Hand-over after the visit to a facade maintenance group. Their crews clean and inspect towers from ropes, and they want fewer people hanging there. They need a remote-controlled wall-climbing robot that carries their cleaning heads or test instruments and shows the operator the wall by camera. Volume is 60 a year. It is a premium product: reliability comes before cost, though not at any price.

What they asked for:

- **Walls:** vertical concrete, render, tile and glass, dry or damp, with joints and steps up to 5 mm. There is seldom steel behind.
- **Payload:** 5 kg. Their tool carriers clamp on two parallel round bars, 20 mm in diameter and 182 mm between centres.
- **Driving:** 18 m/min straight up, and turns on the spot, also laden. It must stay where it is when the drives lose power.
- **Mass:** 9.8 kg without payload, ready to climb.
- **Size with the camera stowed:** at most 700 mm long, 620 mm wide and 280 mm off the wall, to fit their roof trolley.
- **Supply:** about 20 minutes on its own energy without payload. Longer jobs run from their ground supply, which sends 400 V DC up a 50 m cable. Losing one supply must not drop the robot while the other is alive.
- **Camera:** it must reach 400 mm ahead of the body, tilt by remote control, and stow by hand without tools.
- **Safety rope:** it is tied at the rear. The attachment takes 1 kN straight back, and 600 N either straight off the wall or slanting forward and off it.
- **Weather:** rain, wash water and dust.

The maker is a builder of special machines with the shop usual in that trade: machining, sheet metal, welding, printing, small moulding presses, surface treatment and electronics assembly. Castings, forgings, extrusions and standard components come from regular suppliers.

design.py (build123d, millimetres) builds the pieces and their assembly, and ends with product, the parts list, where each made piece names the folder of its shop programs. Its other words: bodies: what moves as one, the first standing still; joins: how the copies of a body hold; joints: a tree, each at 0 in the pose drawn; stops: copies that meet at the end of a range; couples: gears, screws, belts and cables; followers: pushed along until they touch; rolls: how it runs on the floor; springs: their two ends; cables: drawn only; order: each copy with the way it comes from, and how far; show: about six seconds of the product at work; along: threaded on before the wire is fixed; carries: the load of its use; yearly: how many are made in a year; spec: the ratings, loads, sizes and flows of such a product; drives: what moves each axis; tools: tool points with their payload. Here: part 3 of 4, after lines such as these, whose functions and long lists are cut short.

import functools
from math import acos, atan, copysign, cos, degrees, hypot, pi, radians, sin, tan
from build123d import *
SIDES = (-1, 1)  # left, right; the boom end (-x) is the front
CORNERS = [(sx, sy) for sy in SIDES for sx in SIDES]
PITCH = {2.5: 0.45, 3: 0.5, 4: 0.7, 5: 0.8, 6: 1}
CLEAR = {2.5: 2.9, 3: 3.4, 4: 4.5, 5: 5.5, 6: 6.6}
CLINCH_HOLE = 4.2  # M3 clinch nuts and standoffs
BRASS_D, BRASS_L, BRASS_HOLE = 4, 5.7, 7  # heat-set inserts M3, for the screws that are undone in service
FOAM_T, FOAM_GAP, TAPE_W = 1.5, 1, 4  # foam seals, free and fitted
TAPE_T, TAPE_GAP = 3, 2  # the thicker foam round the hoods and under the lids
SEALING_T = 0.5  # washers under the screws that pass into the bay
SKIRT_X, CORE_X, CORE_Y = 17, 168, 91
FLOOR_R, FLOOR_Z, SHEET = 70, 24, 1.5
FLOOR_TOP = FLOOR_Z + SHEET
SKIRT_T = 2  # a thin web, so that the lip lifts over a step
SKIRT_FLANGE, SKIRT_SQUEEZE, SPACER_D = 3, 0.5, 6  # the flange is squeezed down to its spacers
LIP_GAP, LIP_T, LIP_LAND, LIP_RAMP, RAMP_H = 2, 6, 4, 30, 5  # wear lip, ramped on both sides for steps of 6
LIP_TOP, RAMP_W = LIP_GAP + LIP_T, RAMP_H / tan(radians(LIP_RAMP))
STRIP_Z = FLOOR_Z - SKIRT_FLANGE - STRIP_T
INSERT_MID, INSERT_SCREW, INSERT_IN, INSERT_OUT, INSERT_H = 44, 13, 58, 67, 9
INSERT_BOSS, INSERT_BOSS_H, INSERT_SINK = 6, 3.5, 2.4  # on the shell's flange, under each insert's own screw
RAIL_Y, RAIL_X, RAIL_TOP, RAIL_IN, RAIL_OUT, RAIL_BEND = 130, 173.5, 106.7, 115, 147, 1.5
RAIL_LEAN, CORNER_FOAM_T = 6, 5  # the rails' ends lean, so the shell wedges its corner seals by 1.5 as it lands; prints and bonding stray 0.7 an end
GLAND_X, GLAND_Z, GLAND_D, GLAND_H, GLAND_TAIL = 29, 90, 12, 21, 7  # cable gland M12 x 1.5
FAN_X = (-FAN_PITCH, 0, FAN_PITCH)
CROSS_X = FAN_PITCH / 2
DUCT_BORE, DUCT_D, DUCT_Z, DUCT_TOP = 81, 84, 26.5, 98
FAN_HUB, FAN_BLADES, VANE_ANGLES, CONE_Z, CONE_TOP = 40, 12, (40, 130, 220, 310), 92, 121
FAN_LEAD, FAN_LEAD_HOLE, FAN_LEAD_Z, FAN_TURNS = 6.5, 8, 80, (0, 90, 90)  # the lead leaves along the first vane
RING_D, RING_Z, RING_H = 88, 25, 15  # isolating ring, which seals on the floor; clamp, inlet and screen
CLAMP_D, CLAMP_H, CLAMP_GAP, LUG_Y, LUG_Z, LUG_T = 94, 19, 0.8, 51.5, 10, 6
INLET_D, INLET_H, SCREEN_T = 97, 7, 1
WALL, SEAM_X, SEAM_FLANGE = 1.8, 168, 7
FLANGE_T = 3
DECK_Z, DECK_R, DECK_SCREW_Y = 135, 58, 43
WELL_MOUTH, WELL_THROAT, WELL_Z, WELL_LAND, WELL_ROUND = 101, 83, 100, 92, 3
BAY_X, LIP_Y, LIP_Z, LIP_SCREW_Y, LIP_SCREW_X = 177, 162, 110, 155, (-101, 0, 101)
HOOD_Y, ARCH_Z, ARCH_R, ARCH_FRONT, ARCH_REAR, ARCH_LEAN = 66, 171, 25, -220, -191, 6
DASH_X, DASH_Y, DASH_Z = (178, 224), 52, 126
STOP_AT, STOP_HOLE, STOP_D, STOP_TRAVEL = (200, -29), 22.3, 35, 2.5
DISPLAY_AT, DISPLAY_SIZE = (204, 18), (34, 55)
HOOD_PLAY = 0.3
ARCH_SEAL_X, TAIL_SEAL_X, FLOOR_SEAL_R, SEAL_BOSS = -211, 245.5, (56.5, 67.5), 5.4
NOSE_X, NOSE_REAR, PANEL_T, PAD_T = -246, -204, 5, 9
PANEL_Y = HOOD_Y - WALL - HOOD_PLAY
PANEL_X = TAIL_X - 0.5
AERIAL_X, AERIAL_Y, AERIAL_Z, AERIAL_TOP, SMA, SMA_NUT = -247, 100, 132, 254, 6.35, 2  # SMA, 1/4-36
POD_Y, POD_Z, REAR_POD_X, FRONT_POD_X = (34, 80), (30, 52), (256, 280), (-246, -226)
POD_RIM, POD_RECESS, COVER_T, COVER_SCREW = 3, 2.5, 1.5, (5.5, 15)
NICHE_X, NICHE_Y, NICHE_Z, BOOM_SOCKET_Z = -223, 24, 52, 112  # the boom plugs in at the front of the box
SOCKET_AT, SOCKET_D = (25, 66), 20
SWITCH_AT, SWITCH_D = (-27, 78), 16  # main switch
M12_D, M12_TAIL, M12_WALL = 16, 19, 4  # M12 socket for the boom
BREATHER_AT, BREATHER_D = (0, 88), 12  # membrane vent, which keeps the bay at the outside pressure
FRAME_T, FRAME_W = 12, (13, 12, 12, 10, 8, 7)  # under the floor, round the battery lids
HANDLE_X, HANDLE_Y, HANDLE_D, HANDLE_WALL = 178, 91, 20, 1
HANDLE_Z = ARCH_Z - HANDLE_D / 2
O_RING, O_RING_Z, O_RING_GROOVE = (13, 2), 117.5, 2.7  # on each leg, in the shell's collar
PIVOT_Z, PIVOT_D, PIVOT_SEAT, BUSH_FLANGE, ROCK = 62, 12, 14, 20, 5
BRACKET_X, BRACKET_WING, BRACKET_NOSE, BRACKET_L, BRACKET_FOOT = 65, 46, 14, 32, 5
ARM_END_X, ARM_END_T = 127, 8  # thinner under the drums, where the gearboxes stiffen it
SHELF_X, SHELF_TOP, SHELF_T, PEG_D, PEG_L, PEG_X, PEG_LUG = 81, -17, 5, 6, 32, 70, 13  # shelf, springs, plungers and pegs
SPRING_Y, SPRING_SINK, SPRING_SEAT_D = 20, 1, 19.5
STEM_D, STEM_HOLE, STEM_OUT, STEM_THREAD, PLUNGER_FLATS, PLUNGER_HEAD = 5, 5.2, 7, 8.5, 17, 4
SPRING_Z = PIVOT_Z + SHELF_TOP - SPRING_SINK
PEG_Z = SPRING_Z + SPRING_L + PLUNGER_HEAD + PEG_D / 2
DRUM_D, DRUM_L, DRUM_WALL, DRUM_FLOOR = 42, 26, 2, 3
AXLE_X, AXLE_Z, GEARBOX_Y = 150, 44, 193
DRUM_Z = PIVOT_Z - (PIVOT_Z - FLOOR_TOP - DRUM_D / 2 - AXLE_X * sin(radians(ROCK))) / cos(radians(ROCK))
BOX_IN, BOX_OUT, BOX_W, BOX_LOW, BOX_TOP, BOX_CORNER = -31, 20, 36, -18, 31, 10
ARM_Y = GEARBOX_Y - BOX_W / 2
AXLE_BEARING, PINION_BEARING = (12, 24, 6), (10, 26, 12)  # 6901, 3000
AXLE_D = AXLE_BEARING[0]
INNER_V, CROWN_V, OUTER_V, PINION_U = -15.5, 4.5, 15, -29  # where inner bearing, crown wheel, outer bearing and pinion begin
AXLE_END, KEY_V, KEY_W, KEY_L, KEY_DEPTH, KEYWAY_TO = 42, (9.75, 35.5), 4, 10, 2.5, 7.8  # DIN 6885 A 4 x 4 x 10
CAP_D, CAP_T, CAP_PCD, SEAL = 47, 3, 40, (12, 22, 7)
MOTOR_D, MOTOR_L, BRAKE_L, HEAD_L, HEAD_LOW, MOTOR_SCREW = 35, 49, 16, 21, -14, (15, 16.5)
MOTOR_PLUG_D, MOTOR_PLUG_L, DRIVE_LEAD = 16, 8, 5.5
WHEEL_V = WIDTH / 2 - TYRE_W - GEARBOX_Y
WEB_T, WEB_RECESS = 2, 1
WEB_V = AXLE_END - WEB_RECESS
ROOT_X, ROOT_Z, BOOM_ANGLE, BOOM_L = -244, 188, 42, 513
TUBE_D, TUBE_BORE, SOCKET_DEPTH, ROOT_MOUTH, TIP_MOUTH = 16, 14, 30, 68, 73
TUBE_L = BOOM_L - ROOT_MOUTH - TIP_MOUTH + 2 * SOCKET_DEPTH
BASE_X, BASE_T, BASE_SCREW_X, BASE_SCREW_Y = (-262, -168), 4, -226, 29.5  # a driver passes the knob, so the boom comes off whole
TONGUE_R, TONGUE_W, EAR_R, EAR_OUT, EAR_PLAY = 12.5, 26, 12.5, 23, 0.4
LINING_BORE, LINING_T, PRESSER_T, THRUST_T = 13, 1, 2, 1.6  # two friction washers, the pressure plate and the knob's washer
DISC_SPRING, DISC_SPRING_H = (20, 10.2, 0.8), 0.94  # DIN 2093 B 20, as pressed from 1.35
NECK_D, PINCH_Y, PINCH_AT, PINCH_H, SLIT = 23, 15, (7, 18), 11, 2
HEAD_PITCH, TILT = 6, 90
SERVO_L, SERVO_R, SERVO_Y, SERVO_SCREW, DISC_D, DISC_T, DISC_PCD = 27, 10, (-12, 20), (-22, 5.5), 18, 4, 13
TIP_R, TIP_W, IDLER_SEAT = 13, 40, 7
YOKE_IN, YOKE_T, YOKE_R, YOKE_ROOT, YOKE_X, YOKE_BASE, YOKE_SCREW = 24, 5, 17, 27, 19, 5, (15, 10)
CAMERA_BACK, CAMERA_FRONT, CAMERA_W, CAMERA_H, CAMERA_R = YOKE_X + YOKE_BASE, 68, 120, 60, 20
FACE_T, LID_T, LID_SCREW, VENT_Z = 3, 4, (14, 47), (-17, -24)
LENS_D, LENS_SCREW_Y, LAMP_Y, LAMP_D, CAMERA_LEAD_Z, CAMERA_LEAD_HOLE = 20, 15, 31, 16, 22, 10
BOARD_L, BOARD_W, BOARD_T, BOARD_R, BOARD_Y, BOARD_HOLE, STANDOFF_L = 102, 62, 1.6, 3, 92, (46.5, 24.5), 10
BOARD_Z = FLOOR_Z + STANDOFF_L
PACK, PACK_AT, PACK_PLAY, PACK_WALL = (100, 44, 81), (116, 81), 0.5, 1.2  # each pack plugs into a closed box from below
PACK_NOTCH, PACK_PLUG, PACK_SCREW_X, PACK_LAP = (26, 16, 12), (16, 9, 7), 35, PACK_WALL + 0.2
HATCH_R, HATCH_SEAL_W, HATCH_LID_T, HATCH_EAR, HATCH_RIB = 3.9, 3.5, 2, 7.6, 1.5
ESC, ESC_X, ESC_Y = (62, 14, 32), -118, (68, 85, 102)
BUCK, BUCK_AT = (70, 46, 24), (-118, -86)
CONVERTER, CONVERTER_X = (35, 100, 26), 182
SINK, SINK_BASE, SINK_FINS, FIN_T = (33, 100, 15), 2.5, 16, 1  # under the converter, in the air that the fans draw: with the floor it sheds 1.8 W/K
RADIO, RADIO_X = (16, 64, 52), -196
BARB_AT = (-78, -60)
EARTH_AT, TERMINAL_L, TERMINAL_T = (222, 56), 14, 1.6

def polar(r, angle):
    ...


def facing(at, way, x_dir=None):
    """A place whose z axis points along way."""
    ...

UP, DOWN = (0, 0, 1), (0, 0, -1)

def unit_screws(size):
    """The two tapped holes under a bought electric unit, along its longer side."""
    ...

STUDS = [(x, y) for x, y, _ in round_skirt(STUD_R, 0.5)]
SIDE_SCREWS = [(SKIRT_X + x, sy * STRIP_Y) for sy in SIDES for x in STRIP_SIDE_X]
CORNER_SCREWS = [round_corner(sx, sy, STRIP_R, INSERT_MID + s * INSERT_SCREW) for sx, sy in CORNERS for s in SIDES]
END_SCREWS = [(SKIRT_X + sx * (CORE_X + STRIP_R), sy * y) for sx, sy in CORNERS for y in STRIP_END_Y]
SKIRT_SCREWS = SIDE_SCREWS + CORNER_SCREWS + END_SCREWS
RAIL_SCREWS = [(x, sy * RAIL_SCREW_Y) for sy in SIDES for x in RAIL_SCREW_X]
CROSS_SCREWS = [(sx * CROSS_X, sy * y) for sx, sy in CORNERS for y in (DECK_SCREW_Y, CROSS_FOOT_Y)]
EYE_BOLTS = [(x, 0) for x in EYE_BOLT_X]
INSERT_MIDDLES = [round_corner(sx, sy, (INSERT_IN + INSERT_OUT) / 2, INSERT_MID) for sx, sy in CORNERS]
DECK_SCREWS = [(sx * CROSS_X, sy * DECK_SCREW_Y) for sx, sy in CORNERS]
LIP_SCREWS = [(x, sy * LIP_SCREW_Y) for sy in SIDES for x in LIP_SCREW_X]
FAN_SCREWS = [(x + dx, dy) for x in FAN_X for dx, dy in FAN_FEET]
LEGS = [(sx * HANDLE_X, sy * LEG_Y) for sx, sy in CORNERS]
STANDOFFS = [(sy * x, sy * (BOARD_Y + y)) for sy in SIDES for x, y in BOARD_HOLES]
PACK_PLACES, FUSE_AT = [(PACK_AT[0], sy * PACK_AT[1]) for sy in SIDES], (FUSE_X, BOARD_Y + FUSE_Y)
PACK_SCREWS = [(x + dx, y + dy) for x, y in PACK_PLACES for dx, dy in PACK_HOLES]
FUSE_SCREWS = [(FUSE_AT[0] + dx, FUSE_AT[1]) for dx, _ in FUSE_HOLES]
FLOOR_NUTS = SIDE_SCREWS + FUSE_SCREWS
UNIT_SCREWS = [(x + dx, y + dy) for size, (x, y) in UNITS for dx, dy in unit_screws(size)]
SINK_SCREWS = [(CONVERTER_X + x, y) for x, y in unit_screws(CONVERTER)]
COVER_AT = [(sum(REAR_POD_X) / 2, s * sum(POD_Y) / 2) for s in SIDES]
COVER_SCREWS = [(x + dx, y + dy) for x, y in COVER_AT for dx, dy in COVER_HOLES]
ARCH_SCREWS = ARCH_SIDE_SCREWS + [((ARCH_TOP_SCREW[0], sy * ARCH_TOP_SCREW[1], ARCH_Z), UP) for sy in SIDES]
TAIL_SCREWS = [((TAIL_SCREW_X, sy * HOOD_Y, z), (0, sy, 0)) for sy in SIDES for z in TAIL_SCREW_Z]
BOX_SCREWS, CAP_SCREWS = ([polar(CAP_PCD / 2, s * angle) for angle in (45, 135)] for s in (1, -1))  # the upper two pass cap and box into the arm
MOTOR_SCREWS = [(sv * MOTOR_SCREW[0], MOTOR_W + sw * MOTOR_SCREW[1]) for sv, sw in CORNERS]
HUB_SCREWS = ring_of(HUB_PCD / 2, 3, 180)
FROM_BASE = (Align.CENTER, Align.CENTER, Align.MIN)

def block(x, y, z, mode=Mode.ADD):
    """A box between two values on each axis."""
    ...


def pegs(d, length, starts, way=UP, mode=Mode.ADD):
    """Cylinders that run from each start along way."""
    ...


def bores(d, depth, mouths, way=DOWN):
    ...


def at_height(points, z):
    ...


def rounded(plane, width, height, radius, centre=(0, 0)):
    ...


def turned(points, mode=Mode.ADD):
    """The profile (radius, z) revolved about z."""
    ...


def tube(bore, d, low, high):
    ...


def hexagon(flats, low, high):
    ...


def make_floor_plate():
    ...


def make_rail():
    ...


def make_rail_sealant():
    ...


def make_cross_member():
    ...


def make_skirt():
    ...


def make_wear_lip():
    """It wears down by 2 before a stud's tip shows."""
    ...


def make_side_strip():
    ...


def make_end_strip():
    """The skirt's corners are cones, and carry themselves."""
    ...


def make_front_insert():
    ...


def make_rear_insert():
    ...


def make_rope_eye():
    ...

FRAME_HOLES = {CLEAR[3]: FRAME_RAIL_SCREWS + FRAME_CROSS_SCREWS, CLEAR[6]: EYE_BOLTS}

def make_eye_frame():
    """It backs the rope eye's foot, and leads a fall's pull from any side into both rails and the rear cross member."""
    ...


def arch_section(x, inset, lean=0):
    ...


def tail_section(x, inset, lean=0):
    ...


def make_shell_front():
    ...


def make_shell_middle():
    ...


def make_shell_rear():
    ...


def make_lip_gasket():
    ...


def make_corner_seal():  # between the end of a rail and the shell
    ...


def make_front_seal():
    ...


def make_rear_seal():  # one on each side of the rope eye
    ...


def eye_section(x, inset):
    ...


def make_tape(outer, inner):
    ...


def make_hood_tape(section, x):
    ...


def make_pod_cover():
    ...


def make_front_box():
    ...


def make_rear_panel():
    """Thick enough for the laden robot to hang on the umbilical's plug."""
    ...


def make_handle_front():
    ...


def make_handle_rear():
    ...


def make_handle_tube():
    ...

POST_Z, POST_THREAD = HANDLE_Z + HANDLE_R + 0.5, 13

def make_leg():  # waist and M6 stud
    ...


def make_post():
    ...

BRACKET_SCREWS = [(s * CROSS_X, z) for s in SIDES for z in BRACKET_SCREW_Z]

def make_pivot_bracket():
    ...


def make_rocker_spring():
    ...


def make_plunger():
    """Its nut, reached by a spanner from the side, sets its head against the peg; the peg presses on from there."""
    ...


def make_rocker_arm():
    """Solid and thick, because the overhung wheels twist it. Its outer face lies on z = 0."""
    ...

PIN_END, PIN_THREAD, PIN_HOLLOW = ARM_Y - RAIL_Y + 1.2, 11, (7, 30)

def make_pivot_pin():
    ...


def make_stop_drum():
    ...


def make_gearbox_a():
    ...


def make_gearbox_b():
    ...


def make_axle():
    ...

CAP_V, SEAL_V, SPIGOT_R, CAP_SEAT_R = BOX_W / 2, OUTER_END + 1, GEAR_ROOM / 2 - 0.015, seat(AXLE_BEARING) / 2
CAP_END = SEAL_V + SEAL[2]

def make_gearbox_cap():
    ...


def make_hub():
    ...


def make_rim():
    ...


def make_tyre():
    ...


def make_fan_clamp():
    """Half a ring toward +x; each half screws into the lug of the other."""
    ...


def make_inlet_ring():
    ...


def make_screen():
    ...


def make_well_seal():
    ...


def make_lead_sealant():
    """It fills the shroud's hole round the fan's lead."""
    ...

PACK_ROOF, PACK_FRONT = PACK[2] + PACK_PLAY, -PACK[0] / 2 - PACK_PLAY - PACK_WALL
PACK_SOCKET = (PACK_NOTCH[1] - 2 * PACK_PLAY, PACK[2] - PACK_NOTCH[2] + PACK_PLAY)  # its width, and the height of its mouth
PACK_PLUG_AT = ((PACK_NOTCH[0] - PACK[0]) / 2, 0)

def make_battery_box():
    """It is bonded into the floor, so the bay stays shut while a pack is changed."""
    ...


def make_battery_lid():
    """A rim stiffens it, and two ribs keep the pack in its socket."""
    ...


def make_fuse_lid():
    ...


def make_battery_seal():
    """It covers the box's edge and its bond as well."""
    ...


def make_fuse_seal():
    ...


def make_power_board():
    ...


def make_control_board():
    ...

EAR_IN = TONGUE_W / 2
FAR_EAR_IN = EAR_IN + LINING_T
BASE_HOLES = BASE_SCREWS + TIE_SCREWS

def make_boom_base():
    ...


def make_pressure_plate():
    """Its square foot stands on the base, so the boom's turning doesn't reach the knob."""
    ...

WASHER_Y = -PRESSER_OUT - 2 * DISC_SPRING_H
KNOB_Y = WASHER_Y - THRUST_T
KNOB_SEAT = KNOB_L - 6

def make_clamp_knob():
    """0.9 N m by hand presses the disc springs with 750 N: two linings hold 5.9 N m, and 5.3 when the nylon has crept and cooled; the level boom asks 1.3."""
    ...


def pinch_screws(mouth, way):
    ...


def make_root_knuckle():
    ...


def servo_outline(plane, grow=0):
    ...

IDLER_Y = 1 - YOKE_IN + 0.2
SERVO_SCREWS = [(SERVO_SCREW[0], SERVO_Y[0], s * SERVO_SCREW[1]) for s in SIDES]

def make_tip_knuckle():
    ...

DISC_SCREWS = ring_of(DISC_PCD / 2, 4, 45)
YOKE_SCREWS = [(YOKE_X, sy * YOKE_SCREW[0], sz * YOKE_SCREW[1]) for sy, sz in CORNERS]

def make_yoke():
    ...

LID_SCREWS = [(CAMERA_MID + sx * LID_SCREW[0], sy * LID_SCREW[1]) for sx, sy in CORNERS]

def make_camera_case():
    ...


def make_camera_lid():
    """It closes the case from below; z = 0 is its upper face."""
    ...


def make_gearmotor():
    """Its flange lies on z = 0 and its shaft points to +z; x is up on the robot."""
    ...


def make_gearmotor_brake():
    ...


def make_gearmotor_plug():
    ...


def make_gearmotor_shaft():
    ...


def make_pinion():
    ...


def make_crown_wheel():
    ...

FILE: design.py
def make_fan_shroud():
    bore, r, bead = DUCT_BORE / 2, DUCT_D / 2, RING_Z + RING_H
    with BuildPart() as shroud:
        turned([(bore, DUCT_Z), (r, DUCT_Z), (r, bead), (r + 1.3, bead), (r + 1.3, bead + 2), (r, bead + 2), (r, DUCT_TOP - 2), (WELL_LAND / 2, DUCT_TOP - 2), (WELL_LAND / 2, DUCT_TOP), (bore, DUCT_TOP)])
        bores(FAN_LEAD_HOLE, DUCT_D, [(0, 0, FAN_LEAD_Z)], (*polar(1, VANE_ANGLES[0]), 0))
    return shroud.part


def make_fan_vanes():
    with BuildPart() as vanes:
        turned([(3, 56), (FAN_HUB / 2, 56), (FAN_HUB / 2, CONE_Z - 6), (16, CONE_Z - 6), (16, 59), (3, 59)])
        with BuildSketch(Plane.XY.offset(60)):
            with Locations(*[Location((*polar(30, angle), 0), angle) for angle in VANE_ANGLES]):
                Rectangle(24, 3)
            Circle(DUCT_BORE / 2, mode=Mode.INTERSECT)
        extrude(amount=CONE_Z - 66)
        bores(FAN_LEAD_HOLE, DUCT_D, [(0, 0, FAN_LEAD_Z)], (*polar(1, VANE_ANGLES[0]), 0))
    return vanes.part


def make_fan_motor():
    with BuildPart() as motor:
        turned([(2.55, 59), (15.9, 59), (15.9, CONE_Z + 4), (0, CONE_Z + 4), (0, CONE_Z), (2.55, CONE_Z)])
    return motor.part


def make_fan_cone():
    with BuildPart() as cone:
        with BuildSketch(Plane.XZ):
            with BuildLine():
                Spline((FAN_HUB / 2 + 1, CONE_Z - 6), (FAN_HUB / 2 - 2, CONE_Z + 8), (7, CONE_TOP))
                Polyline((7, CONE_TOP), (0, CONE_TOP), (0, CONE_Z + 6), (16, CONE_Z + 6), (16, CONE_Z - 6), (FAN_HUB / 2 + 1, CONE_Z - 6))
            make_face()
        revolve(axis=Axis.Z)
    return cone.part


def fan_blade():
    with BuildPart() as blade:
        for r, chord, pitch in ((FAN_HUB / 2 - 2, 15, 62), (29, 17, 47), (DUCT_BORE / 2 - 1.6, 18, 38)):
            with BuildSketch(Plane.YZ.offset(r)):
                with Locations(Location((0, 46, 0), pitch)):
                    Rectangle(chord, 1.2)
        loft()
    return blade.part


def make_fan_rotor():
    with BuildPart() as rotor:
        with BuildSketch(Plane.XZ):
            with BuildLine():
                Spline((0, 20), (13, 25), (FAN_HUB / 2, 36), tangents=((1, 0), (0, 1)))
                Polyline((FAN_HUB / 2, 36), (FAN_HUB / 2, 55), (2.5, 55), (2.5, CONE_Z), (0, CONE_Z), (0, 20))
            make_face()
        revolve(axis=Axis.Z)
        blade = fan_blade()
        add([Rot(0, 0, 360 * k / FAN_BLADES) * blade for k in range(FAN_BLADES)])
    return rotor.part


def make_isolating_ring():
    with BuildPart() as ring:
        tube(DUCT_D, RING_D, 0, RING_H)
    return ring.part


def electric_unit(size, sockets, fins=0):
    """A cased module with two tapped holes below and keyed sockets (x, y) on top."""
    with BuildPart() as unit:
        extrude(rounded(Plane.XY, *size[:2], 2), size[2])
        if fins:
            with Locations(*[(0, s * size[1] / 2, size[2] * (k + 1) / (fins + 1)) for k in range(fins) for s in SIDES]):
                Box(size[0] - 8, 2, 1.6, mode=Mode.SUBTRACT)
        for x, y in sockets:
            extrude(rounded(Plane.XY.offset(size[2]), 15, 10, 1, (x, y)), 4)
            extrude(rounded(Plane.XY.offset(size[2] + 1), 13, 7, 1, (x, y)), 3, mode=Mode.SUBTRACT)
        bores(3, 7, at_height(unit_screws(size), 0), UP)
    return unit.part


ESC_SOCKETS = {"motor": (-22, 0), "signal": (2, 0), "supply": (21, 0)}
BUCK_SOCKETS = {"in": (-24, 12), "out": (22, -8)}
CONVERTER_SOCKETS = {"in": (2, 25), "out": (-9, 41), "earth": (9, 41)}
RADIO_SOCKETS = {"left": (0, -25), "control": (0, -12), "camera": (0, 0), "data": (0, 12), "right": (0, 25)}


def make_fan_controller():
    return electric_unit(ESC, ESC_SOCKETS.values(), 6)


def make_drive_converter():
    return electric_unit(BUCK, BUCK_SOCKETS.values(), 3)


def make_umbilical_converter():
    return electric_unit(CONVERTER, CONVERTER_SOCKETS.values())


def make_heat_sink():
    """It hangs from z = 0; it and the converter lie on the floor with thermal paste."""
    screws = unit_screws(CONVERTER)
    with BuildPart() as sink:
        extrude(rounded(Plane.XY, *SINK[:2], 1), -SINK_BASE)
        with GridLocations(0, (SINK[1] - 2 - FIN_T) / (SINK_FINS - 1), 1, SINK_FINS):
            Box(SINK[0], FIN_T, SINK[2], align=(Align.CENTER, Align.CENTER, Align.MAX))
        bores(CLEAR[3], SINK_BASE, at_height(screws, 0))
        bores(7, SINK[2], at_height(screws, -SINK_BASE))
    return sink.part


def make_radio():
    return electric_unit(RADIO, RADIO_SOCKETS.values())


def make_battery():
    """Its plug stands in a notch, so it goes in one way only; fingers pull it out by the bar between two hollows."""
    low = PACK[2] - PACK_NOTCH[2]
    with BuildPart() as pack:
        Box(*PACK, align=FROM_BASE)
        fillet(pack.edges(), 2)
        with Locations((*PACK_PLUG_AT, low)):
            Box(*PACK_NOTCH, align=FROM_BASE, mode=Mode.SUBTRACT)
        extrude(rounded(Plane.XY.offset(low), *PACK_PLUG[:2], 2, PACK_PLUG_AT), PACK_PLUG[2], taper=2)
        for s in SIDES:
            extrude(rounded(Plane.XY, 14, 20, 4, (s * 10, 0)), 7, mode=Mode.SUBTRACT)
    return pack.part

def make_battery_socket():
    """Its leads leave through the flange."""
    width, low = PACK_SOCKET
    with BuildPart() as socket:
        block((PACK_FRONT, PACK_NOTCH[0] - PACK[0] / 2 - PACK_PLAY), (-width / 2, width / 2), (low, PACK_ROOF))
        block((PACK_FRONT - HATCH_RIB, PACK_FRONT), (-width / 2 - 2, width / 2 + 2), (low - 2, PACK_ROOF + PACK_WALL))
        extrude(rounded(Plane.XY.offset(low), *PACK_PLUG[:2], 2, PACK_PLUG_AT), PACK_PLUG[2], taper=2, mode=Mode.SUBTRACT)
    return socket.part


def make_display():
    with BuildPart() as display:
        extrude(rounded(Plane.XY, *DISPLAY_SIZE, 1.5), 1.2)
        extrude(rounded(Plane.XY, DISPLAY_SIZE[0] - 4.4, DISPLAY_SIZE[1] - 4.4, 1), -10)
    return display.part


def make_stop_button():
    with BuildPart() as body:
        turned([(0, -30), (9.5, -30), (9.5, -12), (11, -12), (11, 0), (STOP_D / 2 - 1, 0), (STOP_D / 2 - 1, 13), (6.05, 13), (6.05, 8), (8.1, 8), (8.1, 6 - STOP_TRAVEL), (0, 6 - STOP_TRAVEL)])
    return body.part


def make_stop_cap():
    with BuildPart() as cap:
        turned([(0, 6), (8, 6), (8, 8), (6, 8), (6, 13 + STOP_TRAVEL), (STOP_D / 2, 13 + STOP_TRAVEL), (STOP_D / 2, 18), (STOP_D / 2 - 1, 19), (0, 19.5)])
    return cap.part


def make_panel_nut(d, flats, height=3):
    with BuildPart() as nut:
        hexagon(flats, 0, height)
        bores(d, height, [(0, 0, height)])
    return nut.part


def make_main_switch():
    with BuildPart() as switch:
        turned([(0, -26), (7, -26), (7, -15), (SWITCH_D / 2, -15), (SWITCH_D / 2, 0), (9, 0), (9, 1.5), (8, 2), (6.2, 2), (6.2, 1.5), (6, 1.5), (6, 2.3), (0, 2.3)])
    return switch.part


def make_umbilical_socket():
    with BuildPart() as socket:
        turned([(0, -14), (SOCKET_D / 2, -14), (SOCKET_D / 2, 0), (12, 0), (12, 4), (10.5, 4), (10.5, 26), (0, 26)])
    return socket.part


def make_socket_ring():
    with BuildPart() as ring:
        turned([(0, 26), (10, 26), (11, 27), (11, 36), (10, 37), (0, 37)])
        with Locations((0, 0, 31.5)), PolarLocations(12, 10):
            Cylinder(1.8, 11, mode=Mode.SUBTRACT)
    return ring.part


def make_socket_cap():
    with BuildPart() as cap:
        turned([(0, 37), (11, 37), (11, 58), (8, 68), (0, 68)])
    return cap.part


M12_PLUG_AT, M12_PLUG_BEND, M12_PLUG_ARM, M12_PLUG_D = -4.5, 26, 29, 19


def make_breather():
    with BuildPart() as breather:
        hexagon(17, 0, 3)
        turned([(0, -10), (BREATHER_D / 2, -10), (BREATHER_D / 2, 3), (8, 3), (8, 6), (6, 7), (0, 7)])
    return breather.part


def make_boom_socket():
    with BuildPart() as socket:
        turned([(0, -M12_TAIL), (4, -M12_TAIL), (4, -15), (M12_D / 2, -15), (M12_D / 2, 0), (10, 0), (10, 3.6), (9.6, 4), (6, 4), (6, -5), (0, -5)])
    return socket.part


def make_boom_plug():
    """The leads leave along +x."""
    with BuildPart() as plug:
        turned([(0, 0), (5.6, 0), (6, 0.4), (6, 8.5), (10, 8.5), (10, 14), (M12_PLUG_D / 2, 14), (M12_PLUG_D / 2, M12_PLUG_BEND + M12_PLUG_D / 2), (0, M12_PLUG_BEND + M12_PLUG_D / 2)])
        fillet(plug.edges().group_by(Axis.Z)[-1], 4)
        pegs(M12_PLUG_D - 2, M12_PLUG_ARM, [(0, 0, M12_PLUG_BEND)], (1, 0, 0))
    return plug.part


def make_aerial_socket():
    """Its flange lies behind the wall at z = 0."""
    with BuildPart() as socket:
        hexagon(8, -2, 0)
        pegs(SMA, 11, [(0, 0, 0)])
        pegs(4, 7, [(0, 0, 0)], DOWN)
    return socket.part


def make_aerial():
    """Its stub stands on the socket's nut at z = 0; the whip points along x."""
    reach, whip = AERIAL_Y - PANEL_Y - SMA_NUT, AERIAL_TOP - AERIAL_Z
    with BuildPart() as aerial:
        with Locations(facing((-7, 0, reach), (1, 0, 0))):
            Cone(6.3, 5.5, whip + 7, align=FROM_BASE)
        fillet(aerial.edges().filter_by(GeomType.CIRCLE), 3)
        turned([(0, 0), (6.5, 0), (6.5, 12), (5, 14), (5, reach), (0, reach)])
        bores(SMA, 8, [(0, 0, 0)], UP)
    return aerial.part


def make_boom_tube():
    with BuildPart() as boom:
        tube(TUBE_BORE, TUBE_D, 0, TUBE_L)
    return boom.part


def make_servo():
    with BuildPart() as servo:
        extrude(servo_outline(Plane.XZ.offset(-SERVO_Y[0])), SERVO_Y[1] - SERVO_Y[0], dir=(0, 1, 0))
        bores(8.1, 6, [(0, SERVO_Y[1], 0)], (0, -1, 0))
        bores(2.5, 6, SERVO_SCREWS, (0, 1, 0))
    return servo.part


def make_servo_disc():
    with BuildPart() as disc:
        pegs(DISC_D, DISC_T - 0.3, [(0, YOKE_IN, 0)], (0, -1, 0))
        pegs(8, DISC_T + 6, [(0, YOKE_IN, 0)], (0, -1, 0))
        bores(2.5, DISC_T, [(x, YOKE_IN, z) for x, z in DISC_SCREWS], (0, -1, 0))
    return disc.part


def make_camera_module():
    with BuildPart() as camera:
        extrude(rounded(Plane.XY, 38, 30, 3), -20)
        turned([(0, 0), (LENS_D / 2, 0), (LENS_D / 2, FACE_T + 2), (7.5, FACE_T + 2), (7, FACE_T), (0, FACE_T + 1)])
        bores(2.5, 6, [(s * LENS_SCREW_Y, 0, 0) for s in SIDES])
    return camera.part


def make_lamp():
    with BuildPart() as lamp:
        turned([(0, -10), (LAMP_D / 2 + 2, -10), (LAMP_D / 2 + 2, 0), (LAMP_D / 2, 0), (LAMP_D / 2, FACE_T), (0, FACE_T + 1)])
    return lamp.part


def make_disc_spring():
    (outer, inner, t), rise = DISC_SPRING, DISC_SPRING_H - DISC_SPRING[2]
    with BuildPart() as disc:
        turned([(outer / 2, 0), (outer / 2, t), (inner / 2, t + rise), (inner / 2, rise)])
    return disc.part


def make_o_ring():
    with BuildPart() as ring:
        Torus(sum(O_RING) / 2, O_RING[1] / 2)
    return ring.part


# Standard parts

HEADS = {  # head diameter and height by thread
    "ISO4762": {2.5: (4.5, 2.5), 3: (5.5, 3), 4: (7, 4), 6: (10, 6)},
    "ISO7380": {2.5: (4.7, 1.4), 3: (5.7, 1.65), 4: (7.6, 2.2), 5: (9.5, 2.75), 6: (10.5, 3.2)},
    "TAPPING": {2.2: (4.2, 1.8), 2.9: (5.5, 2.4)},
}


def make_screw(standard, d, length):
    with BuildPart() as screw:
        shank = [(0, -length), (0.4 * d, -length), (d / 2, 0.1 * d - length)]
        head, top = HEADS[standard][d]
        crown = [(head / 2, 0.9 * top), (0.45 * head, top)] if standard == "ISO4762" else [(head / 2, 0.2 * top), (0.42 * head, 0.6 * top), (0.27 * head, top)]
        turned(shank + [(d / 2, 0), (head / 2, 0), *crown, (0, top)])
        with BuildSketch(Plane.XY.offset(top)):
            RegularPolygon(0.4 * d, 6)
        extrude(amount=-0.4 * d, mode=Mode.SUBTRACT)
    return screw.part


def make_sleeve(bore, d, low, high):
    with BuildPart() as sleeve:
        tube(bore, d, low, high)
    return sleeve.part


def make_bearing(size, inner):
    bore, d, width = size
    race = bore + 0.32 * (d - bore)
    with BuildPart() as ring:
        tube(*((bore, race) if inner else (race + 0.6, d)), 0, width)
        chamfer(ring.edges().filter_by(GeomType.CIRCLE).group_by(SortBy.RADIUS)[0 if inner else -1], 0.3)
    return ring.part


def make_flanged(bore, d, below, flange, above):
    with BuildPart() as part:
        turned([(bore / 2, -below), (d / 2, -below), (d / 2, 0), (flange / 2, 0), (flange / 2, above), (bore / 2, above)])
    return part.part


def make_peg():
    with BuildPart() as peg:
        Cylinder(PEG_D / 2, PEG_L, align=FROM_BASE)
        chamfer(peg.edges().filter_by(GeomType.CIRCLE), 1)
    return peg.part


def make_key():
    with BuildPart() as key:
        with BuildSketch():
            SlotOverall(KEY_L, KEY_W)
        extrude(amount=KEY_W)
    return key.part


def make_shaft_seal():
    bore, r, width = SEAL[0] / 2, SEAL[1] / 2, SEAL[2]
    with BuildPart() as seal:
        turned([(bore, 0), (r, 0), (r, width), (r - 1.3, width), (r - 1.3, 2), (bore + 2, 2), (bore + 2, width - 1), (bore, width - 1.6), (bore + 0.7, 2)])
    return seal.part


def make_gland():
    """Tightened on a drive lead; its sealing ring lies on z = 0."""
    with BuildPart() as gland:
        turned([(3.9, -GLAND_TAIL), (GLAND_D / 2, -GLAND_TAIL), (GLAND_D / 2, 0), (7.4, 0), (7.4, GLAND_H - 5), (4.7, GLAND_H), (DRIVE_LEAD / 2 + 0.1, GLAND_H), (DRIVE_LEAD / 2 + 0.1, 14), (3.9, 14)])
        hexagon(15, 1, 5)
        hexagon(15, 6, 13.5)
        bores(7.8, 14, [(0, 0, 14)])
    return gland.part


def make_earth_stud():
    with BuildPart() as stud:
        Cylinder(2, 12, align=FROM_BASE)
    return stud.part


def make_earth_terminal():
    """The wire leaves along -y."""
    with BuildPart() as terminal:
        tube(4.3, 8, 0, TERMINAL_T)
        block((-2, 2), (-8, -3), (0, TERMINAL_T))
        pegs(4.2, 7, [(0, -TERMINAL_L, 2.1)], (0, 1, 0))
        bores(2.6, 6, [(0, -TERMINAL_L, 2.1)], (0, 1, 0))
    return terminal.part


def make_shoulder_screw():
    with BuildPart() as screw:
        turned([(0, -8), (2, -8), (2, 0), (2.49, 0), (2.49, 6), (4.5, 6), (4.5, 10), (0, 10)])
        with BuildSketch(Plane.XY.offset(10)):
            RegularPolygon(1.25, 6, major_radius=False)
        extrude(amount=-2, mode=Mode.SUBTRACT)
    return screw.part


def make_hose_barb():
    with BuildPart() as barb:
        hexagon(8, 0, 4)
        turned([(0, -4.5), (2.5, -4.5), (2.5, 4), (1.3, 4), (1.3, 8), (1.6, 8), (1.1, 12), (0, 12)])
        bores(1.5, 17, [(0, 0, 12)])
    return barb.part


# Where the copies stand

PIVOT = [facing((0, sy * ARM_Y, PIVOT_Z), (0, -sy, 0), (sy, 0, 0)) for sy in SIDES]
DRUMS = [facing((sx * AXLE_X, sy * (ARM_Y - ARM_END_T), DRUM_Z), (0, -sy, 0)) for sx, sy in CORNERS]
AXLES = [facing((sx * AXLE_X, sy * GEARBOX_Y, AXLE_Z), (0, sy, 0), (-sy, 0, 0)) for sx, sy in CORNERS]
MOTORS = [facing(axle.position, (sx, 0, 0), UP) for axle, (sx, sy) in zip(AXLES, CORNERS)]
SHAFTS = [facing(axle.position, (sx, 0, 0), (0, -sy, 0)) for axle, (sx, sy) in zip(AXLES, CORNERS)]
BOXES = [Location((sx * AXLE_X, sy * GEARBOX_Y, AXLE_Z), 90 - 90 * sx) for sx, sy in CORNERS]
SPRINGS = [Pos(sx * PEG_X, sy * (RAIL_Y + SPRING_Y), SPRING_Z) for sx, sy in CORNERS]
GLANDS = [facing((sx * GLAND_X, sy * RAIL_Y, GLAND_Z), (0, sy, 0)) for sx, sy in CORNERS]
HALF_TURNS = [Rot(0, 0, 90 - 90 * sy) for sy in SIDES]
FANS = [Pos(x, 0, 0) for x in FAN_X]
DUCTS = [Location((x, 0, 0), turn) for x, turn in zip(FAN_X, FAN_TURNS)]
PACKS, FUSES = [Pos(*at, FLOOR_Z) for at in PACK_PLACES], Pos(*FUSE_AT, FLOOR_Z)
BOOM_WAY, BOOM_UP = ((-cos(radians(a)), 0, sin(radians(a))) for a in (BOOM_ANGLE, BOOM_ANGLE + 90))
HEAD_WAY, HEAD_UP = ((-cos(radians(a)), 0, sin(radians(a))) for a in (HEAD_PITCH, HEAD_PITCH + 90))
ROOT = facing((ROOT_X, 0, ROOT_Z), BOOM_UP, BOOM_WAY)
TIP = ROOT * Pos(BOOM_L, 0, 0)
HEAD = facing(TIP.position, HEAD_UP, HEAD_WAY)
SOCKET = facing((PANEL_X, *SOCKET_AT), (1, 0, 0))
SWITCH = facing((PANEL_X, *SWITCH_AT), (1, 0, 0))
BREATHER = facing((PANEL_X, *BREATHER_AT), (1, 0, 0))
BOOM_SOCKET = facing((NICHE_X, 0, BOOM_SOCKET_Z), (-1, 0, 0), DOWN)
STOP = Pos(*STOP_AT, DASH_Z)
FLIP = Rot(180, 0, 0)
PINCHES = [place * Pos(*at) for place, mouth, way in ((ROOT, ROOT_MOUTH, -1), (TIP, -TIP_MOUTH, 1)) for at in pinch_screws(mouth, way)]


def up_at(points, z):
    return [Pos(x, y, z) for x, y in points]


def down_at(points, z):
    return [Pos(x, y, z) * FLIP for x, y in points]


def along(places, z):
    return [place * Pos(0, 0, z) for place in places]


def on_pivot(y, way=-1):
    """A place on the boom's pivot."""
    return facing((ROOT_X, y, ROOT_Z), (0, way, 0))


def on_rail_end(sx, sy):
    """A place at y = 0, in line with a corner seal's lower edge at half its thickness."""
    across, up = polar(1, RAIL_LEAN)
    return facing((sx * (BAY_X - across * CORNER_FOAM_T / 2), 0, FLOOR_TOP - up * CORNER_FOAM_T / 2), (sy * across, 0, sx * sy * up), (0, sy, 0))


HOOD_SEATS = [facing(at, way) for at, way in ARCH_SCREWS + TAIL_SCREWS]
SEALED_SEATS = up_at(DECK_SCREWS, DECK_Z - 2) + HOOD_SEATS[len(ARCH_SCREWS):]
FLOOR_RAIL_SCREWS = [at for at in RAIL_SCREWS if at not in FRAME_HOLES[CLEAR[3]]]
FLOOR_CROSS_SCREWS = [at for at in CROSS_SCREWS if at not in FRAME_HOLES[CLEAR[3]]]


if __name__ == "__main__":
    screw = functools.cache(make_screw)
    floor, rail, cross_member, skirt, wear_lip = make_floor_plate(), make_rail(), make_cross_member(), make_skirt(), make_wear_lip()
    side_strip, end_strip, front_insert, rear_insert = make_side_strip(), make_end_strip(), make_front_insert(), make_rear_insert()
    handle_tube, leg, post = make_handle_tube(), make_leg(), make_post()
    gasket, bracket, arm, pin, drum = make_lip_gasket(), make_pivot_bracket(), make_rocker_arm(), make_pivot_pin(), make_stop_drum()
    gearbox_a, gearbox_b, pinion, crown_wheel, axle, cap = make_gearbox_a(), make_gearbox_b(), make_pinion(), make_crown_wheel(), make_axle(), make_gearbox_cap()
    brake, motor_plug, plunger, corner_seal, rear_seal, cover = make_gearmotor_brake(), make_gearmotor_plug(), make_plunger(), make_corner_seal(), make_rear_seal(), make_pod_cover()
    o_ring, terminal, disc_spring = make_o_ring(), make_earth_terminal(), make_disc_spring()
    lining, sealing_washer = make_sleeve(LINING_BORE, 2 * EAR_R, 0, LINING_T), make_sleeve(3, 6, 0, SEALING_T)
    hub, rim, tyre, motor, motor_shaft, key, seal = make_hub(), make_rim(), make_tyre(), make_gearmotor(), make_gearmotor_shaft(), make_key(), make_shaft_seal()
    clamp, inlet, screen, well_seal, ring = make_fan_clamp(), make_inlet_ring(), make_screen(), make_well_seal(), make_isolating_ring()
    shroud, vanes, fan_motor, cone, rotor = make_fan_shroud(), make_fan_vanes(), make_fan_motor(), make_fan_cone(), make_fan_rotor()
    battery, battery_box, battery_socket, battery_lid, battery_seal = make_battery(), make_battery_box(), make_battery_socket(), make_battery_lid(), make_battery_seal()
    controller, rail_sealant, lead_sealant = make_fan_controller(), make_rail_sealant(), make_lead_sealant()
    brass, nut_m5 = make_sleeve(3, BRASS_D, -BRASS_L, 0), make_panel_nut(STEM_D, 8, 6.2)
    aerial, aerial_socket, lamp, spring, peg, gland = make_aerial(), make_aerial_socket(), make_lamp(), make_rocker_spring(), make_peg(), make_gland()
    spacer, gland_nut, aerial_nut = make_sleeve(3.2, SPACER_D, 0, SKIRT_FLANGE), make_panel_nut(GLAND_D, 18, 5), make_panel_nut(SMA, 8, SMA_NUT)
    axle_inner, axle_outer, pinion_inner, pinion_outer = (make_bearing(size, k) for size in (AXLE_BEARING, PINION_BEARING) for k in (True, False))
    clinch, standoff, insert = make_flanged(3, CLINCH_HOLE, 0.9, 6.3, 1.5), make_sleeve(3, CLINCH_HOLE, 0, STANDOFF_L), make_sleeve(4, 5, -8, 0)
    pivot_bush, washer, nut_m3 = make_flanged(PIVOT_D, PIVOT_SEAT, 8, BUSH_FLANGE, 1), make_sleeve(5.3, 15, 0, 1), make_panel_nut(3, 5.5, 4)
    axle_bearings = [place * Pos(0, 0, v) for place in AXLES for v in (INNER_V, OUTER_V)]
    halves = [fan * Location((0, 0, FLOOR_TOP), turn) for fan in FANS for turn in (0, 180)]
    lid_z = FLOOR_Z - TAPE_GAP - HATCH_LID_T
    assembly = Compound(children=[
        Pos(0, 0, FLOOR_Z) * floor,  # Floor plate-1
        *[turn * rail for turn in HALF_TURNS],  # Rail
        *[facing((s * CROSS_X, 0, 0), (1, 0, 0)) * cross_member for s in SIDES],  # Cross member
        *[place * clinch for place in up_at(FLOOR_NUTS, FLOOR_TOP)],  # Floor nut
        *[place * clinch for place in up_at(RAIL_SCREWS, FLOOR_TOP + SHEET) + down_at(LIP_SCREWS, RAIL_TOP - SHEET)],  # Rail nut
        *[turn * rail_sealant for turn in HALF_TURNS],  # Rail sealant
        *[place * standoff for place in up_at(STANDOFFS, FLOOR_Z)],  # Standoff
        *[place * screw("ISO7380", 3, 6) for place in down_at(FLOOR_RAIL_SCREWS, FLOOR_Z)],  # Rail screw
        *[place * screw("ISO7380", 3, 8) for place in down_at(FLOOR_CROSS_SCREWS, FLOOR_Z)],  # Cross member screw
        *[place * gland for place in GLANDS],  # Gland
        *[place * FLIP * gland_nut for place in along(GLANDS, -SHEET)],  # Gland nut
        Pos(*EARTH_AT, FLOOR_Z) * make_earth_stud(),  # Earth stud-1
        *[Location((*EARTH_AT, FLOOR_TOP + k * TERMINAL_T), -90 * k) * terminal for k in range(2)],  # Earth terminal
        Pos(*EARTH_AT, FLOOR_TOP + 2 * TERMINAL_T) * make_panel_nut(4, 7, 5),  # Earth nut-1
        Location() * skirt,  # Skirt-1
        Pos(0, 0, LIP_GAP) * wear_lip,  # Wear lip-1
        *[place * screw("ISO4762", 2.5, 6) for place in up_at(STUDS, LIP_TOP + SKIRT_T)],  # Skirt stud
        *[Pos(SKIRT_X, 0, STRIP_Z) * turn * Pos(0, CORE_Y) * side_strip for turn in HALF_TURNS],  # Side strip
        *[Location((SKIRT_X + sx * CORE_X, 0, STRIP_Z), -90 * sx) * end_strip for sx in SIDES],  # End strip
        *[place * spacer for place in down_at(SKIRT_SCREWS, FLOOR_Z)],  # Spacer
        *[place * screw("ISO7380", 3, 8) for place in down_at(SIDE_SCREWS, STRIP_Z)],  # Strip screw
        *[place * screw("TAPPING", 2.9, 16) for place in down_at(END_SCREWS, STRIP_Z)],  # Strip tapping screw
        *[place * screw("ISO7380", 3, 14) for place in down_at(CORNER_SCREWS, STRIP_Z)],  # Corner screw
        *[place * brass for place in down_at(CORNER_SCREWS, FLOOR_TOP + FLANGE_T)],  # Corner thread
        *[Location((SKIRT_X - CORE_X, sy * CORE_Y, FLOOR_TOP + FLANGE_T), 180 - sy * INSERT_MID) * front_insert for sy in SIDES],  # Front insert
        *[Location((SKIRT_X + CORE_X, sy * CORE_Y, FLOOR_TOP + FLANGE_T), sy * INSERT_MID) * rear_insert for sy in SIDES],  # Rear insert
        *[place * screw("TAPPING", 2.9, 8) for place in up_at(INSERT_MIDDLES, FLOOR_TOP + FLANGE_T + INSERT_H - INSERT_SINK)],  # Insert screw
        Location() * make_rope_eye(),  # Rope eye-1
        Pos(0, 0, FLOOR_Z - FRAME_T) * make_eye_frame(),  # Eye frame-1
        *[place * screw("ISO7380", 6, 25) for place in down_at(EYE_BOLTS, FLOOR_Z - FRAME_T)],  # Eye bolt
        *[place * screw("ISO7380", 3, 20) for place in down_at(FRAME_HOLES[CLEAR[3]], FLOOR_Z - FRAME_T)],  # Frame screw
        Location() * make_shell_front(),  # Shell front-1
        Location() * make_shell_middle(),  # Shell middle-1
        Location() * make_shell_rear(),  # Shell rear-1
        *[turn * Pos(0, 0, RAIL_TOP) * gasket for turn in HALF_TURNS],  # Lip gasket
        *[on_rail_end(sx, sy) * corner_seal for sx, sy in CORNERS],  # Corner seal
        Pos(0, 0, FLOOR_TOP) * make_front_seal(),  # Front seal-1
        *[place * rear_seal for place in (Pos(0, 0, FLOOR_TOP + FOAM_T) * FLIP, Pos(0, 0, FLOOR_TOP))],  # Rear seal
        Location() * make_hood_tape(arch_section, ARCH_SEAL_X),  # Arch tape-1
        Location() * make_hood_tape(tail_section, TAIL_SEAL_X),  # Tail tape-1
        Location() * make_tape(eye_section(TAIL_SEAL_X, -FOAM_T), eye_section(TAIL_SEAL_X, 0)),  # Eye tape-1
        *[place * screw("ISO7380", 3, 8) for place in up_at(LIP_SCREWS, LIP_Z)],  # Lip screw
        *[place * sealing_washer for place in SEALED_SEATS],  # Sealing washer
        *[place * screw("ISO7380", 3, 10) for place in along(SEALED_SEATS[:4], SEALING_T)],  # Deck screw
        *[place * screw("ISO7380", 3, 8) for place in HOOD_SEATS[:len(ARCH_SCREWS)] + along(SEALED_SEATS[4:], SEALING_T)],  # Hood screw
        *[place * brass for place in along(HOOD_SEATS, -WALL - HOOD_PLAY)],  # Hood thread
        Location() * make_front_box(),  # Front box-1
        Location() * make_rear_panel(),  # Rear panel-1
        *[place * cover for place in up_at(COVER_AT, POD_Z[1] - POD_RECESS)],  # Pod cover
        *[place * screw("TAPPING", 2.2, 6.5) for place in up_at(COVER_SCREWS, POD_Z[1] - POD_RECESS + COVER_T)],  # Cover screw
        Pos(0, 0, HANDLE_Z) * make_handle_front(),  # Handle front-1
        Pos(0, 0, HANDLE_Z) * make_handle_rear(),  # Handle rear-1
        *[facing((0, sy * HANDLE_Y, HANDLE_Z), (1, 0, 0)) * handle_tube for sy in SIDES],  # Handle tube
        *[place * post for place in up_at(LEGS, POST_Z)],  # Post
        *[place * leg for place in up_at(LEGS, FLOOR_TOP)],  # Leg
        *[place * o_ring for place in up_at(LEGS, O_RING_Z)],  # Leg seal
        *[place * screw("ISO7380", 5, 10) for place in down_at(LEGS, FLOOR_Z)],  # Leg screw
        *[place * insert for place in up_at(BASE_HOLES, ARCH_Z) + [TIP * facing((0, IDLER_Y, 0), (0, -1, 0))]],  # Insert
        *[turn * Pos(0, RAIL_Y, PIVOT_Z) * bracket for turn in HALF_TURNS],  # Pivot bracket
        *[turn * facing((x, RAIL_Y + BRACKET_FOOT, PIVOT_Z + z), (0, 1, 0)) * screw("ISO4762", 3, 14) for turn in HALF_TURNS for x, z in BRACKET_SCREWS],  # Bracket screw
        *[turn * facing((0, y, PIVOT_Z), (0, way, 0)) * pivot_bush for turn in HALF_TURNS for y, way in ((RAIL_Y, -1), (RAIL_Y + BRACKET_L, 1))],  # Pivot bush
        *[place * spring for place in SPRINGS],  # Rocker spring
        *[place * plunger for place in SPRINGS],  # Plunger
        *[place * FLIP * nut_m5 for place in along(SPRINGS, SPRING_SINK - SHELF_T)],  # Plunger nut
        *[place * arm for place in PIVOT],  # Rocker arm
        *[place * pin for place in PIVOT],  # Pivot pin
        *[place * washer for place in along(PIVOT, PIN_END) + along(AXLES, WEB_V + WEB_T)],  # Large washer
        *[place * screw("ISO7380", 5, 10) for place in along(PIVOT, PIN_END + 1)],  # Pivot screw
        *[facing((sx * PEG_X, sy * ARM_Y, PEG_Z), (0, -sy, 0)) * peg for sx, sy in CORNERS],  # Peg
        *[place * drum for place in DRUMS],  # Stop drum
        *[place * screw("ISO7380", 5, 10) for place in along(DRUMS, DRUM_FLOOR)],  # Drum screw
        *[place * gearbox_a for place in (BOXES[0], BOXES[3])],  # Gearbox A
        *[place * gearbox_b for place in (BOXES[1], BOXES[2])],  # Gearbox B
        *[place * motor for place in along(MOTORS, BOX_IN)],  # Gearmotor
        *[place * brake for place in along(MOTORS, BOX_IN)],  # Gearmotor brake
        *[place * motor_plug for place in along(MOTORS, BOX_IN)],  # Gearmotor plug
        *[place * motor_shaft for place in along(SHAFTS, BOX_IN)],  # Gearmotor shaft
        *[place * Pos(w, v, BOX_IN - HEAD_L) * FLIP * screw("ISO4762", 2.5, 25) for place in MOTORS for v, w in MOTOR_SCREWS],  # Motor screw
        *[place * FLIP * pinion for place in SHAFTS],  # Pinion
        *[place * pinion_inner for place in along(SHAFTS, PINION_U)],  # Pinion bearing inner
        *[place * pinion_outer for place in along(SHAFTS, PINION_U)],  # Pinion bearing outer
        *[place * crown_wheel for place in AXLES],  # Crown wheel
        *[place * axle for place in AXLES],  # Axle
        *[place * facing((AXLE_D / 2 - KEY_DEPTH, 0, v), (1, 0, 0), UP) * key for place in AXLES for v in KEY_V],  # Key
        *[place * axle_inner for place in axle_bearings],  # Axle bearing inner
        *[place * axle_outer for place in axle_bearings],  # Axle bearing outer
        *[place * cap for place in AXLES],  # Gearbox cap
        *[place * FLIP * seal for place in along(AXLES, CAP_END)],  # Shaft seal
        *[place * Pos(x, y, CAP_V + CAP_T) * screw("ISO7380", 3, 8) for place in AXLES for x, y in CAP_SCREWS],  # Cap screw
        *[place * Pos(x, y, CAP_V + CAP_T) * screw("ISO4762", 4, 45) for place in AXLES for x, y in BOX_SCREWS],  # Gearbox screw
        *[place * hub for place in AXLES],  # Hub
        *[place * rim for place in AXLES],  # Rim

        *[place * tyre for place in along(AXLES, WHEEL_V)],  # Tyre
        *[place * Pos(x, y, WEB_V + WEB_T) * screw("ISO7380", 4, 8) for place in AXLES for x, y in HUB_SCREWS],  # Hub screw
        *[place * screw("ISO7380", 5, 12) for place in along(AXLES, WEB_V + WEB_T + 1)],  # Wheel screw
        *[place * shroud for place in DUCTS],  # Fan shroud
        *[place * vanes for place in DUCTS],  # Fan vanes
        *[place * fan_motor for place in DUCTS],  # Fan motor
        *[place * cone for place in DUCTS],  # Fan cone
        *[place * rotor for place in DUCTS],  # Fan rotor
        *[place * lead_sealant for place in DUCTS],  # Lead sealant
        *[place * ring for place in along(FANS, RING_Z)],  # Isolating ring
        *[place * clamp for place in halves],  # Fan clamp
        *[place * facing((LUG_T, LUG_Y, LUG_Z), (1, 0, 0)) * screw("TAPPING", 2.9, 13) for place in halves],  # Clamp screw
        *[place * inlet for place in along(FANS, FLOOR_Z - INLET_H)],  # Inlet ring
        *[place * screen for place in along(FANS, FLOOR_Z - INLET_H - SCREEN_T)],  # Screen
        *[place * screw("TAPPING", 2.9, 19) for place in down_at(FAN_SCREWS, FLOOR_Z - INLET_H - SCREEN_T)],  # Fan screw
        *[place * well_seal for place in along(FANS, DUCT_TOP)],  # Well seal
        *[place * battery_box for place in PACKS],  # Battery box
        *[place * brass for place in down_at(PACK_SCREWS, FLOOR_TOP)],  # Box thread
        *[place * battery_socket for place in PACKS],  # Battery socket
        *[place * battery for place in PACKS],  # Battery
        *[place * battery_seal for place in along(PACKS, -TAPE_GAP)],  # Battery seal
        *[place * battery_lid for place in PACKS],  # Battery lid
        *[place * screw("ISO7380", 3, 10) for place in down_at(PACK_SCREWS, lid_z)],  # Battery lid screw
        FUSES * Pos(0, 0, -TAPE_GAP) * make_fuse_seal(),  # Fuse seal-1
        FUSES * make_fuse_lid(),  # Fuse lid-1
        *[place * screw("ISO7380", 3, 8) for place in down_at(FUSE_SCREWS, lid_z)],  # Fuse lid screw
        *[Pos(ESC_X, y, FLOOR_TOP) * controller for y in ESC_Y],  # Fan controller
        Pos(*BUCK_AT, FLOOR_TOP) * make_drive_converter(),  # Drive converter-1
        Pos(CONVERTER_X, 0, FLOOR_TOP) * make_umbilical_converter(),  # Umbilical converter-1
        Pos(CONVERTER_X, 0, FLOOR_Z) * make_heat_sink(),  # Heat sink-1
        *[place * screw("ISO7380", 3, 10) for place in down_at(SINK_SCREWS, FLOOR_Z - SINK_BASE)],  # Sink screw
        Pos(RADIO_X, 0, FLOOR_TOP) * make_radio(),  # Radio-1
        *[place * screw("ISO7380", 3, 6) for place in down_at(UNIT_SCREWS, FLOOR_Z)],  # Unit screw
        HALF_TURNS[1] * Pos(0, BOARD_Y, BOARD_Z) * make_power_board(),  # Power board-1
        HALF_TURNS[0] * Pos(0, BOARD_Y, BOARD_Z) * make_control_board(),  # Control board-1
        *[place * screw("ISO7380", 3, 6) for place in up_at(STANDOFFS, BOARD_Z + BOARD_T)],  # Board screw
        Pos(*BARB_AT, FLOOR_TOP) * make_hose_barb(),  # Hose barb-1
        Pos(*BARB_AT, FLOOR_Z) * FLIP * make_panel_nut(5, 8, 2.7),  # Barb nut-1
        Pos(*DISPLAY_AT, DASH_Z) * make_display(),  # Display-1
        STOP * make_stop_button(),  # Stop button-1
        STOP * make_stop_cap(),  # Stop cap-1
        STOP * Pos(0, 0, -WALL) * FLIP * make_panel_nut(22, 26),  # Stop nut-1
        SWITCH * make_main_switch(),  # Main switch-1
        SWITCH * Pos(0, 0, -PANEL_T) * FLIP * make_panel_nut(SWITCH_D, 18),  # Switch nut-1
        SOCKET * make_umbilical_socket(),  # Umbilical socket-1
        SOCKET * make_socket_ring(),  # Socket ring-1
        SOCKET * make_socket_cap(),  # Socket cap-1
        SOCKET * Pos(0, 0, -PANEL_T) * FLIP * make_panel_nut(SOCKET_D, 24),  # Socket nut-1
        BREATHER * make_breather(),  # Breather-1
        BREATHER * Pos(0, 0, -PANEL_T) * FLIP * gland_nut,  # Breather nut-1
        BOOM_SOCKET * make_boom_socket(),  # Boom socket-1
        BOOM_SOCKET * Pos(0, 0, -M12_WALL) * FLIP * make_panel_nut(M12_D, 19),  # Boom socket nut-1
        BOOM_SOCKET * Pos(0, 0, M12_PLUG_AT) * make_boom_plug(),  # Boom plug-1
        *[facing((AERIAL_X, sy * (PANEL_Y - WALL), AERIAL_Z), (0, sy, 0), UP) * aerial_socket for sy in SIDES],  # Aerial socket
        *[facing((AERIAL_X, sy * PANEL_Y, AERIAL_Z), (0, sy, 0), UP) * aerial_nut for sy in SIDES],  # Aerial nut
        *[facing((AERIAL_X, sy * (PANEL_Y + SMA_NUT), AERIAL_Z), (0, sy, 0), UP) * aerial for sy in SIDES],  # Aerial
        Pos(0, 0, ARCH_Z) * make_boom_base(),  # Boom base-1
        *[place * screw("ISO7380", 4, 12) for place in up_at(BASE_HOLES, ARCH_Z + BASE_T)],  # Base screw
        *[on_pivot(s * EAR_IN, s) * lining for s in SIDES],  # Friction washer
        on_pivot(-FAR_EAR_IN) * make_pressure_plate(),  # Pressure plate-1
        *[on_pivot(WASHER_Y + DISC_SPRING_H, -s) * disc_spring for s in SIDES],  # Disc spring
        on_pivot(WASHER_Y) * make_sleeve(6.4, 12, 0, THRUST_T),  # Thrust washer-1
        on_pivot(KNOB_Y - KNOB_SEAT) * screw("ISO4762", 6, 50),  # Boom bolt-1
        on_pivot(KNOB_Y) * make_clamp_knob(),  # Clamp knob-1
        ROOT * make_root_knuckle(),  # Root knuckle-1
        ROOT * facing((ROOT_MOUTH - SOCKET_DEPTH, 0, 0), (1, 0, 0)) * make_boom_tube(),  # Boom tube-1
        TIP * make_tip_knuckle(),  # Tip knuckle-1
        *[place * screw("ISO4762", 3, 16) for place in PINCHES],  # Pinch screw
        *[place * FLIP * nut_m3 for place in along(PINCHES, -PINCH_H)],  # Pinch nut
        TIP * make_servo(),  # Servo-1
        *[TIP * facing((x, y - 5, z), (0, -1, 0)) * screw("ISO4762", 2.5, 10) for x, y, z in SERVO_SCREWS],  # Servo screw
        TIP * facing((0, IDLER_Y, 0), (0, -1, 0)) * make_shoulder_screw(),  # Idler screw-1
        HEAD * make_servo_disc(),  # Servo disc-1
        HEAD * make_yoke(),  # Yoke-1
        HEAD * facing((0, -YOKE_IN, 0), (0, 1, 0)) * make_flanged(5, IDLER_SEAT, 4, 11, 1),  # Idler bush-1
        *[HEAD * facing((x, YOKE_IN + YOKE_T - 1.5, z), (0, 1, 0)) * screw("ISO7380", 2.5, 6) for x, z in DISC_SCREWS],  # Disc screw
        *[HEAD * facing(at, (-1, 0, 0)) * screw("TAPPING", 2.9, 13) for at in YOKE_SCREWS],  # Yoke screw
        HEAD * make_camera_case(),  # Camera case-1
        HEAD * Pos(0, 0, -CAMERA_H / 2) * make_camera_lid(),  # Camera lid-1
        *[HEAD * place * screw("TAPPING", 2.9, 13) for place in down_at(LID_SCREWS, -CAMERA_H / 2 - LID_T)],  # Lid screw
        HEAD * facing((CAMERA_FRONT - FACE_T, 0, 0), (1, 0, 0)) * make_camera_module(),  # Camera-1
        *[HEAD * facing((CAMERA_FRONT, s * LENS_SCREW_Y, 0), (1, 0, 0)) * screw("ISO7380", 2.5, 8) for s in SIDES],  # Camera screw
        *[HEAD * facing((CAMERA_FRONT - FACE_T, s * LAMP_Y, 0), (1, 0, 0)) * lamp for s in SIDES],  # Lamp
    ])


# The product

GREEN, BLACK, GREY = "#7fbf3f paint", "#262626 plastic", "#303032"
DARK_ALU, ALU, SHEET_ALU = "#2c2c2e anodised", "aluminium 6061-T6", "aluminium 5052-H32"


def made(name, material, finish, **more):
    return {name: {"folder": name.lower().replace(" ", "_"), "material": material, "finish": finish, **more}}


def bought(name, title, material, finish, grams, threads=None, **more):
    return {name: {"bought": title, "material": material, "finish": finish, "grams": grams, **({"threads": threads} if threads else {}), **more}}


def standard(title, *names, finish="blackened steel"):
    """Screws are stainless, bright or blackened; those in metal get medium threadlocker, which also seals those that pass into the bay."""
    return {name: {"bought": title, "finish": finish} for name in names}


def thread(d, start, end, male=False, pitch=None):
    return {"male": male, "d": d, "pitch": pitch or PITCH[d], "from": list(start), "to": list(end)}


def axial_thread(d, start, end, male=False, pitch=None):
    return [thread(d, (0, 0, start), (0, 0, end), male, pitch)]


def unit_threads(size):
    return [thread(3, (x, y, 0), (x, y, 7)) for x, y in unit_screws(size)]


GEARMOTOR = ("brushless gear motor 35 mm, 24 V 40 W, offset head 36:1, 144 rpm, 1.9 N m, spring-applied brake 0.08 N m on the rotor, 24 V 0.12 A, "
             "Hall encoder and driver built in, limited to 3.5 A, IP65, with its plug")
BEVELS = "straight bevel gear pair, module 1, 15 and 30 teeth, case-hardened, bored to drawing"
FAN = "ducted fan 80 mm, 12 blades, brushless motor 44 V 800 W, 38000 rpm"
SERVO = "sealed bus servo 12 V, 1 N m, metal gears, magnetic position sensor"
STOP_BUTTON = "stop button 22 mm, 35 mm lit head, latching, 1 NC, 24 V 3 A"
MAIN_SWITCH = "sealed main switch 16 mm, latching push, 60 V 3 A, IP67"
UMBILICAL = "umbilical socket 500 V 10 A, 2 poles, earth and data pair, bayonet with cap, IP67"
BREATHER_VENT = "screw-in membrane vent M12 x 1.5, IP68, with locknut"
DOUBLE_ROW = "double-row angular-contact ball bearing 3000-2RS, 10 x 26 x 12"
SEALANT = "polyurethane sealant, gunned in place"
BOOM_CONNECTOR = "sealed panel socket M12 A, 8 pins, 30 V 2 A, with its nut"
FOAM_TAPE, THICK_TAPE = (f"self-adhesive closed-cell EPDM foam tape {TAPE_W} x {t}" for t in (FOAM_T, TAPE_T))
GLAND, AERIAL_SOCKET = "black nylon cable gland M12 x 1.5 with locknut, for a 5.5 mm lead, IP68", "SMA bulkhead socket"

PIECES = {
    **made("Floor plate", ALU, DARK_ALU), **made("Rail", SHEET_ALU, DARK_ALU), **made("Cross member", ALU, "aluminium"),
    **made("Skirt", "rubber EPDM", "#1e1e20 rubber"), **made("Wear lip", "HDPE", "black plastic"),
    **made("Side strip", SHEET_ALU, "aluminium"), **made("End strip", SHEET_ALU, "aluminium"),
